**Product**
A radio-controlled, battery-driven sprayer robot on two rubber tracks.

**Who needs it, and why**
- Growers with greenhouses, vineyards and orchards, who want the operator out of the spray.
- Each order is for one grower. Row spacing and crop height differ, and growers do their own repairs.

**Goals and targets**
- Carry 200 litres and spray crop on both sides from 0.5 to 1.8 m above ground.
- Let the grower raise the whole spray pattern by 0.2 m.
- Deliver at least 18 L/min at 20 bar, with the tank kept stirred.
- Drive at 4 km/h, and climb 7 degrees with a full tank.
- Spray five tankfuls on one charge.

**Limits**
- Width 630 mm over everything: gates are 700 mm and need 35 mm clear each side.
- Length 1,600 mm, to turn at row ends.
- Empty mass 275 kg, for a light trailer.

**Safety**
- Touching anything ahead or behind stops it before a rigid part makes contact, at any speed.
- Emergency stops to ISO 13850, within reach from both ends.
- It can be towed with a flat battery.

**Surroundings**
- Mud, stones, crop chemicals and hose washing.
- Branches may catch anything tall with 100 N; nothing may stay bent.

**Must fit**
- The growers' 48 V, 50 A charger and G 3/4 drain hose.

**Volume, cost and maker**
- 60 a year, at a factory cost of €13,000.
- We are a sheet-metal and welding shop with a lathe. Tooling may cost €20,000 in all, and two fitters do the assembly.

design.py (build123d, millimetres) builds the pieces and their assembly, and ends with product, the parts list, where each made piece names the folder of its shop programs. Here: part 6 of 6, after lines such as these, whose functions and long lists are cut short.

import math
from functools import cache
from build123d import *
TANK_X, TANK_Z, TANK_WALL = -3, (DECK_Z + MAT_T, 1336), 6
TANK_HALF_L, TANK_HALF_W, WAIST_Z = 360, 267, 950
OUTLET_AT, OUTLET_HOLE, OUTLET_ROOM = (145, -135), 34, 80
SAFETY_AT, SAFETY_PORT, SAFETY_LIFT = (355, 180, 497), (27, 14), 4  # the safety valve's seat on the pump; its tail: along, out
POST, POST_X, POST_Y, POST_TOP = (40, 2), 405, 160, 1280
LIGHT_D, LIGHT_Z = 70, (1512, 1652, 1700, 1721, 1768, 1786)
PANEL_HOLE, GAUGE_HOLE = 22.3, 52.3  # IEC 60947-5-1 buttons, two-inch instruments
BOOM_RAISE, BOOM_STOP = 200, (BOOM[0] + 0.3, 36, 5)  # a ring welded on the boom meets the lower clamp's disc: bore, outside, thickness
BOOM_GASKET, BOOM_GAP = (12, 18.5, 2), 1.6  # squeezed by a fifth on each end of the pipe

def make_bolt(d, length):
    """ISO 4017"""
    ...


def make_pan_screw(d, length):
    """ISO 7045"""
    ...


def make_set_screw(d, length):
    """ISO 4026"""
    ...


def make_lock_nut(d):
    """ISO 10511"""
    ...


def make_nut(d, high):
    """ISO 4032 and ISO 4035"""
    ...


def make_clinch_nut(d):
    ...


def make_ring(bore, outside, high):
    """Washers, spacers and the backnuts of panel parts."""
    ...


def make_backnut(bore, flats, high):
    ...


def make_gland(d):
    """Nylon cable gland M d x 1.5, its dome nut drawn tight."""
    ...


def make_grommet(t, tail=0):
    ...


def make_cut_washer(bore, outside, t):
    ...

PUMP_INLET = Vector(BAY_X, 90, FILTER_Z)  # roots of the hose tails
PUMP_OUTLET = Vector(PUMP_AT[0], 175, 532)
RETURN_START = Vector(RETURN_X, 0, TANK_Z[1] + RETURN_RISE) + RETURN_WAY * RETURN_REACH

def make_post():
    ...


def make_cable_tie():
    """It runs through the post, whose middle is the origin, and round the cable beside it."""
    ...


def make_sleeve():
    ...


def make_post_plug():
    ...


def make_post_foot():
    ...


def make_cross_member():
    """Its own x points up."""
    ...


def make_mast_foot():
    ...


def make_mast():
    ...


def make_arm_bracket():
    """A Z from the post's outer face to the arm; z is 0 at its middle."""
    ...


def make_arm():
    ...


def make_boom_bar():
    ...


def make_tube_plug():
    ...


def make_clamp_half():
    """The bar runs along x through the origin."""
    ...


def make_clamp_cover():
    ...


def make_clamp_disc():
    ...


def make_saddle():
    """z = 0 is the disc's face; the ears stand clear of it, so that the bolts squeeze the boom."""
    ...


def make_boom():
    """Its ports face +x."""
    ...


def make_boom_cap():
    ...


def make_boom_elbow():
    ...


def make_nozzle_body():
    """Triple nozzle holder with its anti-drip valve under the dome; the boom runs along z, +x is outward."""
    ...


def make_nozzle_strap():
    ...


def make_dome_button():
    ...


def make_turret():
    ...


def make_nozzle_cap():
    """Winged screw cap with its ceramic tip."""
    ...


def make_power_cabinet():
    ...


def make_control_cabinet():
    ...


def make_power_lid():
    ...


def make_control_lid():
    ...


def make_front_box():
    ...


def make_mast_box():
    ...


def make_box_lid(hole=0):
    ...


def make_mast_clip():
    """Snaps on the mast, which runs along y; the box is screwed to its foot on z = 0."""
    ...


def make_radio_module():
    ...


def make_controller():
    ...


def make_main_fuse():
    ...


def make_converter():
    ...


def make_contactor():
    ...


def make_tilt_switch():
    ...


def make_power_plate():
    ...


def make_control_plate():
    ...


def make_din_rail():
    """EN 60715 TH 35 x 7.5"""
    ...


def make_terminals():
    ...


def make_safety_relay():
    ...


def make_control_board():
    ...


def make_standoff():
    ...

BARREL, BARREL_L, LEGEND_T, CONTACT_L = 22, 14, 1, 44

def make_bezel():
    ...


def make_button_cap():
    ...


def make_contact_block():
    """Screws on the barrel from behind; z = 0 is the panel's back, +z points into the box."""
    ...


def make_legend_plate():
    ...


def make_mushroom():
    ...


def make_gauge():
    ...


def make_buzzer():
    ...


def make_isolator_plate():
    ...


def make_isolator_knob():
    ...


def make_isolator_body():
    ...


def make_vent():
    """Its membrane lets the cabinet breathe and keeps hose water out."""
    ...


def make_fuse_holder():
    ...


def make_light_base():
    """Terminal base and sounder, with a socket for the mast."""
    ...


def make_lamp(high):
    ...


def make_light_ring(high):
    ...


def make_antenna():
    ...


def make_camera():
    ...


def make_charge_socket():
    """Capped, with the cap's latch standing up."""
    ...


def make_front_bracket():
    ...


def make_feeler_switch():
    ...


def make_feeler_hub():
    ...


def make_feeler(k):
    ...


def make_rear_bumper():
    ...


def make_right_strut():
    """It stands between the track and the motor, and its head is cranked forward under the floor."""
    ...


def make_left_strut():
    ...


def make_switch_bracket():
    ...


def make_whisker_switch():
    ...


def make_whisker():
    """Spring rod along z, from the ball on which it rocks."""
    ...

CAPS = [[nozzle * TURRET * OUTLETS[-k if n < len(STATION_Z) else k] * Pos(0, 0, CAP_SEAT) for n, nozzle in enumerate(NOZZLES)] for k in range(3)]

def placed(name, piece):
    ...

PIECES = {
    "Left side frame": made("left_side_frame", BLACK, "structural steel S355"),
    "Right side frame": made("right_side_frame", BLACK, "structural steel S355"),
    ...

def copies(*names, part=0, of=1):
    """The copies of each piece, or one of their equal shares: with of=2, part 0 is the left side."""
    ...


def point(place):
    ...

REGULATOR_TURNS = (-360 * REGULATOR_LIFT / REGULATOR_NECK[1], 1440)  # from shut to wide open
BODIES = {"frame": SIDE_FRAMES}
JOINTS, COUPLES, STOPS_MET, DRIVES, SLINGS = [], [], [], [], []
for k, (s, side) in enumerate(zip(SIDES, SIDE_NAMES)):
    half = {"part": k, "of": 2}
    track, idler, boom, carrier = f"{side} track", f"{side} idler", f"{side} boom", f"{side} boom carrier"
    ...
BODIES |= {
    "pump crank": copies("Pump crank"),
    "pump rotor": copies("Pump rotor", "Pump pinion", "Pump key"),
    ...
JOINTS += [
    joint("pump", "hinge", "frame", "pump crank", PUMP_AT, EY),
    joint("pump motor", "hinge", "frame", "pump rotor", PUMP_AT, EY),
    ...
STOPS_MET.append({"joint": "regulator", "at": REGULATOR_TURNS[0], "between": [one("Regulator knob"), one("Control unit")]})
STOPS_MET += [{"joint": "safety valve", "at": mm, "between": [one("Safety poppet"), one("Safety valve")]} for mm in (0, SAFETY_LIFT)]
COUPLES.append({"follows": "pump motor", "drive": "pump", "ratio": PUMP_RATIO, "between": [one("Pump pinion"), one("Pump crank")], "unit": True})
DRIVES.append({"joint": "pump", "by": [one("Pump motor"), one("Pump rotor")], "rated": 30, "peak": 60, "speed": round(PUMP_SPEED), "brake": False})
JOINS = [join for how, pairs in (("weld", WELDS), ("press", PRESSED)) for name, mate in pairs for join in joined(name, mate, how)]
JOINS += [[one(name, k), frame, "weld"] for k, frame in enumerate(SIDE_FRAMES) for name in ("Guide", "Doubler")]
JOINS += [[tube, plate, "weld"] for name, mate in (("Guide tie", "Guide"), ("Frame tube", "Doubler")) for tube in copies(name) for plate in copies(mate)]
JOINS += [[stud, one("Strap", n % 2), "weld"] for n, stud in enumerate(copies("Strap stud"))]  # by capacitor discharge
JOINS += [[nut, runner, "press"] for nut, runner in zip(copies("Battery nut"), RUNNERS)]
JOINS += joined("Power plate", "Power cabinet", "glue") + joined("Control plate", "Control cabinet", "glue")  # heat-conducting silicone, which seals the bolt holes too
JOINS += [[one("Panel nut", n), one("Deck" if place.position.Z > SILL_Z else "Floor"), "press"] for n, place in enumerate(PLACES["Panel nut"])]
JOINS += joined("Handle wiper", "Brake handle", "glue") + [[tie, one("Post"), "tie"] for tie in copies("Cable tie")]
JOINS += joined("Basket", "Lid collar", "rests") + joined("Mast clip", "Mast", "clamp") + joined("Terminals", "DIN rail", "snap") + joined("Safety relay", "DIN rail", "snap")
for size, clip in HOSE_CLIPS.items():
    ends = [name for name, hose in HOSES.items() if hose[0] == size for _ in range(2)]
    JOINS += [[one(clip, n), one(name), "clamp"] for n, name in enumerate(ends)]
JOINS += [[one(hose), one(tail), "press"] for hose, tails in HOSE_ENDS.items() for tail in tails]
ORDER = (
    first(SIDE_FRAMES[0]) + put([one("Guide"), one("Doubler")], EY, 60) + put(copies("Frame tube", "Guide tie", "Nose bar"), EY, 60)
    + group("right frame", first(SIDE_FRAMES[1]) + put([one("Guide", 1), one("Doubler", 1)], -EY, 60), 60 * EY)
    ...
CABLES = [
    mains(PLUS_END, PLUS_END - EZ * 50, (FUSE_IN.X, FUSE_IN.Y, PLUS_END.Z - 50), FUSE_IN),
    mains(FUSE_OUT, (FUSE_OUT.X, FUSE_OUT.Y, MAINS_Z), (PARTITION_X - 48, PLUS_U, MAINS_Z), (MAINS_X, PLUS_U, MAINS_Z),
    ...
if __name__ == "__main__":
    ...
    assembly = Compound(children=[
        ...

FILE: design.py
        *placed("Strap nut", make_lock_nut(8)),  # Strap nut
        *placed("Eye lock nut", make_nut(8, 4)),  # Eye lock nut
        *placed("Eye nut", make_lock_nut(8)),  # Eye nut
        *placed("Post", make_post()),  # Post
        *placed("Post sleeve", make_sleeve()),  # Post sleeve
        *placed("Mast sleeve", make_sleeve()),  # Mast sleeve
        *placed("Mast grommet", make_grommet(POST[1], 50)),  # Mast grommet
        *placed("Post plug", make_post_plug()),  # Post plug
        *placed("Cable tie", make_cable_tie()),  # Cable tie
        *placed("Post foot", make_post_foot()),  # Post foot
        *placed("Foot bolt", make_bolt(8, 20)),  # Foot bolt
        *placed("Foot nut", make_lock_nut(8)),  # Foot nut
        *placed("Cross member", make_cross_member()),  # Cross member
        *placed("Mast foot", make_mast_foot()),  # Mast foot
        *placed("Mast", make_mast()),  # Mast
        *placed("Mast bolt", make_bolt(6, 55)),  # Mast bolt
        *placed("Mast nut", make_lock_nut(6)),  # Mast nut
        *placed("Light base", make_light_base()),  # Light base
        *placed("Light screw", make_set_screw(6, 20)),  # Light screw
        *placed("Red lamp", make_lamp(LIGHT_Z[2] - LIGHT_Z[1])),  # Red lamp
        *placed("Light ring", make_light_ring(LIGHT_Z[3] - LIGHT_Z[2])),  # Light ring
        *placed("Amber lamp", make_lamp(LIGHT_Z[4] - LIGHT_Z[3])),  # Amber lamp
        *placed("Light cap", make_light_ring(LIGHT_Z[5] - LIGHT_Z[4])),  # Light cap
        *placed("Mast clip", make_mast_clip()),  # Mast clip
        *placed("Mast box", make_mast_box()),  # Mast box
        *placed("Front box", make_front_box()),  # Front box
        *placed("Box gland", make_gland(12)),  # Box gland
        *placed("Box gland nut", make_backnut(12, 17, 5)),  # Box gland nut
        *placed("Receiver", make_radio_module()),  # Receiver
        *placed("Video sender", make_radio_module()),  # Video sender
        *placed("Front box screw", make_pan_screw(4, 16)),  # Front box screw
        *placed("Front box nut", make_lock_nut(4)),  # Front box nut
        *placed("Mast box screw", make_pan_screw(4, 10)),  # Mast box screw
        *placed("Stop lid", make_box_lid(PANEL_HOLE)),  # Stop lid
        *placed("Box lid", make_box_lid()),  # Box lid
        *placed("Box lid screw", make_pan_screw(4, 20)),  # Box lid screw
        *placed("Antenna", make_antenna()),  # Antenna
        *placed("Antenna nut", make_backnut(12, 17, 4)),  # Antenna nut
        *placed("Camera", make_camera()),  # Camera
        *placed("Camera nut", make_backnut(16, 20, 5)),  # Camera nut
        *placed("Charge socket", make_charge_socket()),  # Charge socket
        *placed("Socket nut", make_backnut(30, 38, 6)),  # Socket nut
        *placed("Power cabinet", make_power_cabinet()),  # Power cabinet
        *placed("Control cabinet", make_control_cabinet()),  # Control cabinet
        *placed("Power plate", make_power_plate()),  # Power plate
        *placed("Control plate", make_control_plate()),  # Control plate
        *placed("Cabinet bolt", make_bolt(6, 60)),  # Cabinet bolt
        *placed("Cabinet nut", make_lock_nut(6)),  # Cabinet nut
        *placed("Power lid", make_power_lid()),  # Power lid
        *placed("Control lid", make_control_lid()),  # Control lid
        *placed("Cabinet lid screw", make_pan_screw(4, 40)),  # Cabinet lid screw
        *placed("Power gland", make_gland(20)),  # Power gland
        *placed("Power gland nut", make_backnut(20, 25, 5)),  # Power gland nut
        *placed("Motor gland", make_gland(25)),  # Motor gland
        *placed("Motor gland nut", make_backnut(25, 32, 5)),  # Motor gland nut
        *placed("Signal gland", make_gland(16)),  # Signal gland
        *placed("Signal gland nut", make_backnut(16, 20, 5)),  # Signal gland nut
        *placed("Motor controller", make_controller()),  # Motor controller
        *placed("Main fuse", make_main_fuse()),  # Main fuse
        *placed("Fuse screw", make_pan_screw(4, 8)),  # Fuse screw
        *placed("Converter", make_converter()),  # Converter
        *placed("Contactor", make_contactor()),  # Contactor
        *placed("Unit screw", make_pan_screw(4, 8)),  # Unit screw
        *placed("Isolator plate", make_isolator_plate()),  # Isolator plate
        *placed("Isolator knob", make_isolator_knob()),  # Isolator knob
        *placed("Isolator body", make_isolator_body()),  # Isolator body
        *placed("Vent", make_vent()),  # Vent
        *placed("Vent nut", make_backnut(20, 25, 5)),  # Vent nut
        *placed("Fuse holder", make_fuse_holder()),  # Fuse holder
        *placed("Fuse holder nut", make_backnut(12, 15, 4)),  # Fuse holder nut
        *placed("DIN rail", make_din_rail()),  # DIN rail
        *placed("Terminals", make_terminals()),  # Terminals
        *placed("Safety relay", make_safety_relay()),  # Safety relay
        *placed("Tilt switch", make_tilt_switch()),  # Tilt switch
        *placed("Standoff", make_standoff()),  # Standoff
        *placed("Control board", make_control_board()),  # Control board
        *placed("Board screw", make_pan_screw(3, 6)),  # Board screw
        *placed("Legend plate", make_legend_plate()),  # Legend plate
        *placed("Button bezel", make_bezel()),  # Button bezel
        *placed("Button contacts", make_contact_block()),  # Button contacts
        *placed("Red button", make_button_cap()),  # Red button
        *placed("Green button", make_button_cap()),  # Green button
        *placed("White button", make_button_cap()),  # White button
        *placed("Stop disc", make_ring(PANEL_HOLE, 60, LEGEND_T)),  # Stop disc
        *placed("Stop bezel", make_bezel()),  # Stop bezel
        *placed("Mushroom", make_mushroom()),  # Mushroom
        *placed("Stop contacts", make_contact_block()),  # Stop contacts
        *placed("Gauge", make_gauge()),  # Gauge
        *placed("Gauge nut", make_ring(52, 60, 8)),  # Gauge nut
        *placed("Buzzer", make_buzzer()),  # Buzzer
        *placed("Buzzer nut", make_backnut(BARREL, 28, 5)),  # Buzzer nut
        *placed("Arm bracket", make_arm_bracket()),  # Arm bracket
        *placed("Post bolt", make_bolt(6, 55)),  # Post bolt
        *placed("Post nut", make_lock_nut(6)),  # Post nut
        *placed("Arm", make_arm()),  # Arm
        *placed("Boom bar", make_boom_bar()),  # Boom bar
        *placed("Bar plug", make_tube_plug()),  # Bar plug
        *placed("Arm bolt", make_bolt(6, 16)),  # Arm bolt
        *placed("Arm nut", make_lock_nut(6)),  # Arm nut
        *placed("Clamp half", make_clamp_half()),  # Clamp half
        *placed("Clamp cover", make_clamp_cover()),  # Clamp cover
        *placed("Clamp disc", make_clamp_disc()),  # Clamp disc
        *placed("Clamp bolt", make_bolt(6, 45)),  # Clamp bolt
        *placed("Saddle", make_saddle()),  # Saddle
        *placed("Saddle bolt", make_bolt(6, 12)),  # Saddle bolt
        *placed("Boom", make_boom()),  # Boom
        *placed("Boom stop", make_cut_washer(*BOOM_STOP)),  # Boom stop
        *placed("Boom cap", make_boom_cap()),  # Boom cap
        *placed("Boom elbow", make_boom_elbow()),  # Boom elbow
        *placed("Boom gasket", make_ring(*BOOM_GASKET)),  # Boom gasket
        *placed("Nozzle body", make_nozzle_body()),  # Nozzle body
        *placed("Nozzle strap", make_nozzle_strap()),  # Nozzle strap
        *placed("Nozzle screw", make_pan_screw(4, 16)),  # Nozzle screw
        *placed("Dome button", make_dome_button()),  # Dome button
        *placed("Turret", make_turret()),  # Turret
        *placed("Red cap", make_nozzle_cap()),  # Red cap
        *placed("Brown cap", make_nozzle_cap()),  # Brown cap
        *placed("Yellow cap", make_nozzle_cap()),  # Yellow cap
        *placed("Front bracket", make_front_bracket()),  # Front bracket
        *placed("Rear bumper", make_rear_bumper()),  # Rear bumper
        *placed("Left strut", make_left_strut()),  # Left strut
        *placed("Right strut", make_right_strut()),  # Right strut
        *placed("Strut bolt", make_bolt(6, 12)),  # Strut bolt
        *placed("Strut nut", make_clinch_nut(6)),  # Strut nut
        *placed("Bumper bolt", make_bolt(6, 20)),  # Bumper bolt
        *placed("Bumper nut", make_lock_nut(6)),  # Bumper nut
        *placed("Feeler switch", make_feeler_switch()),  # Feeler switch
        *placed("Feeler hub", make_feeler_hub()),  # Feeler hub
        *placed("Left feeler", make_feeler(0)),  # Left feeler
        *placed("Right feeler", make_feeler(1)),  # Right feeler
        *placed("Feeler screw", make_set_screw(6, 8)),  # Feeler screw
        *placed("Switch bracket", make_switch_bracket()),  # Switch bracket
        *placed("Switch bracket bolt", make_bolt(6, 16)),  # Switch bracket bolt
        *placed("Switch bracket nut", make_lock_nut(6)),  # Switch bracket nut
        *placed("Whisker switch", make_whisker_switch()),  # Whisker switch
        *placed("Whisker", make_whisker()),  # Whisker
        *placed("Switch screw", make_pan_screw(4, 40)),  # Switch screw
        *placed("Switch nut", make_lock_nut(4)),  # Switch nut
    ])

    product = {
        "name": "Tracked self-propelled sprayer robot",
        "yearly": 60,
        "pieces": PIECES,
        "bodies": BODIES,
        "joins": JOINS,
        "joints": JOINTS,
        "stops": STOPS_MET,
        "couples": COUPLES,
        "slings": SLINGS,
        "drives": DRIVES,
        "tools": [{"on": "Tank-1", "at": [TANK_X, 0, WAIST_Z], "payload_kg": 200}],
        "carries": [{"on": ["Tank-1"], "newtons": 2000}],
        "cables": CABLES,
        "order": ORDER,
        "show": [
            {"move": {"left boom height": 200, "right boom height": 200}, "seconds": 0.8},
            {"move": {"left boom height": 0, "right boom height": 0}, "seconds": 0.6},
            {"move": {"left boom reach": -60, "right boom reach": -60}, "seconds": 0.5},
            {"move": {"left boom reach": 0, "right boom reach": 0}, "seconds": 0.5},
            {"move": {"left track": 720, "right track": 720, "pump": 2160}, "light": True, "seconds": 2.5, "steady": True},
            {"move": {"left track": 540, "right track": 900, "pump": 2880}, "seconds": 1, "steady": True},
        ],
        "spec": {
            "size": [None, 630, None], "grams": 275000, "volts": 48,
            "loads": [{"in": "Tank-1", "bar": 0.07}, *[{"in": boom, "bar": 27} for boom in copies("Boom")]],  # the tank is vented
            "flows": [
                {"of": "water", "bar": 0.1, "in": [*OUTLET_AT, TANK_Z[0]], "out": list(PUMP_INLET), "open": {"selector": 0}, "shut": {"selector": 90}, "bore": 6},
                {"of": "water", "bar": 20, "in": list(PUMP_OUTLET), "out": point(CAPS[0][0] * Pos(0, 0, 12)),
                 "open": {"left nozzle 1": 0}, "shut": {"left nozzle 1": 60}, "bore": 3},
                {"of": "water", "bar": 20, "in": list(PUMP_OUTLET), "out": list(RETURN_START),
                 "open": {"regulator": REGULATOR_TURNS[1]}, "shut": {"regulator": REGULATOR_TURNS[0]}, "bore": 6},
                {"of": "water", "bar": 24, "in": list(PUMP_OUTLET), "out": list(RETURN_START),
                 "open": {"regulator": REGULATOR_TURNS[0], "safety valve": SAFETY_LIFT}, "shut": {"regulator": REGULATOR_TURNS[0], "safety valve": 0}, "bore": 4},
            ],
        },
    }
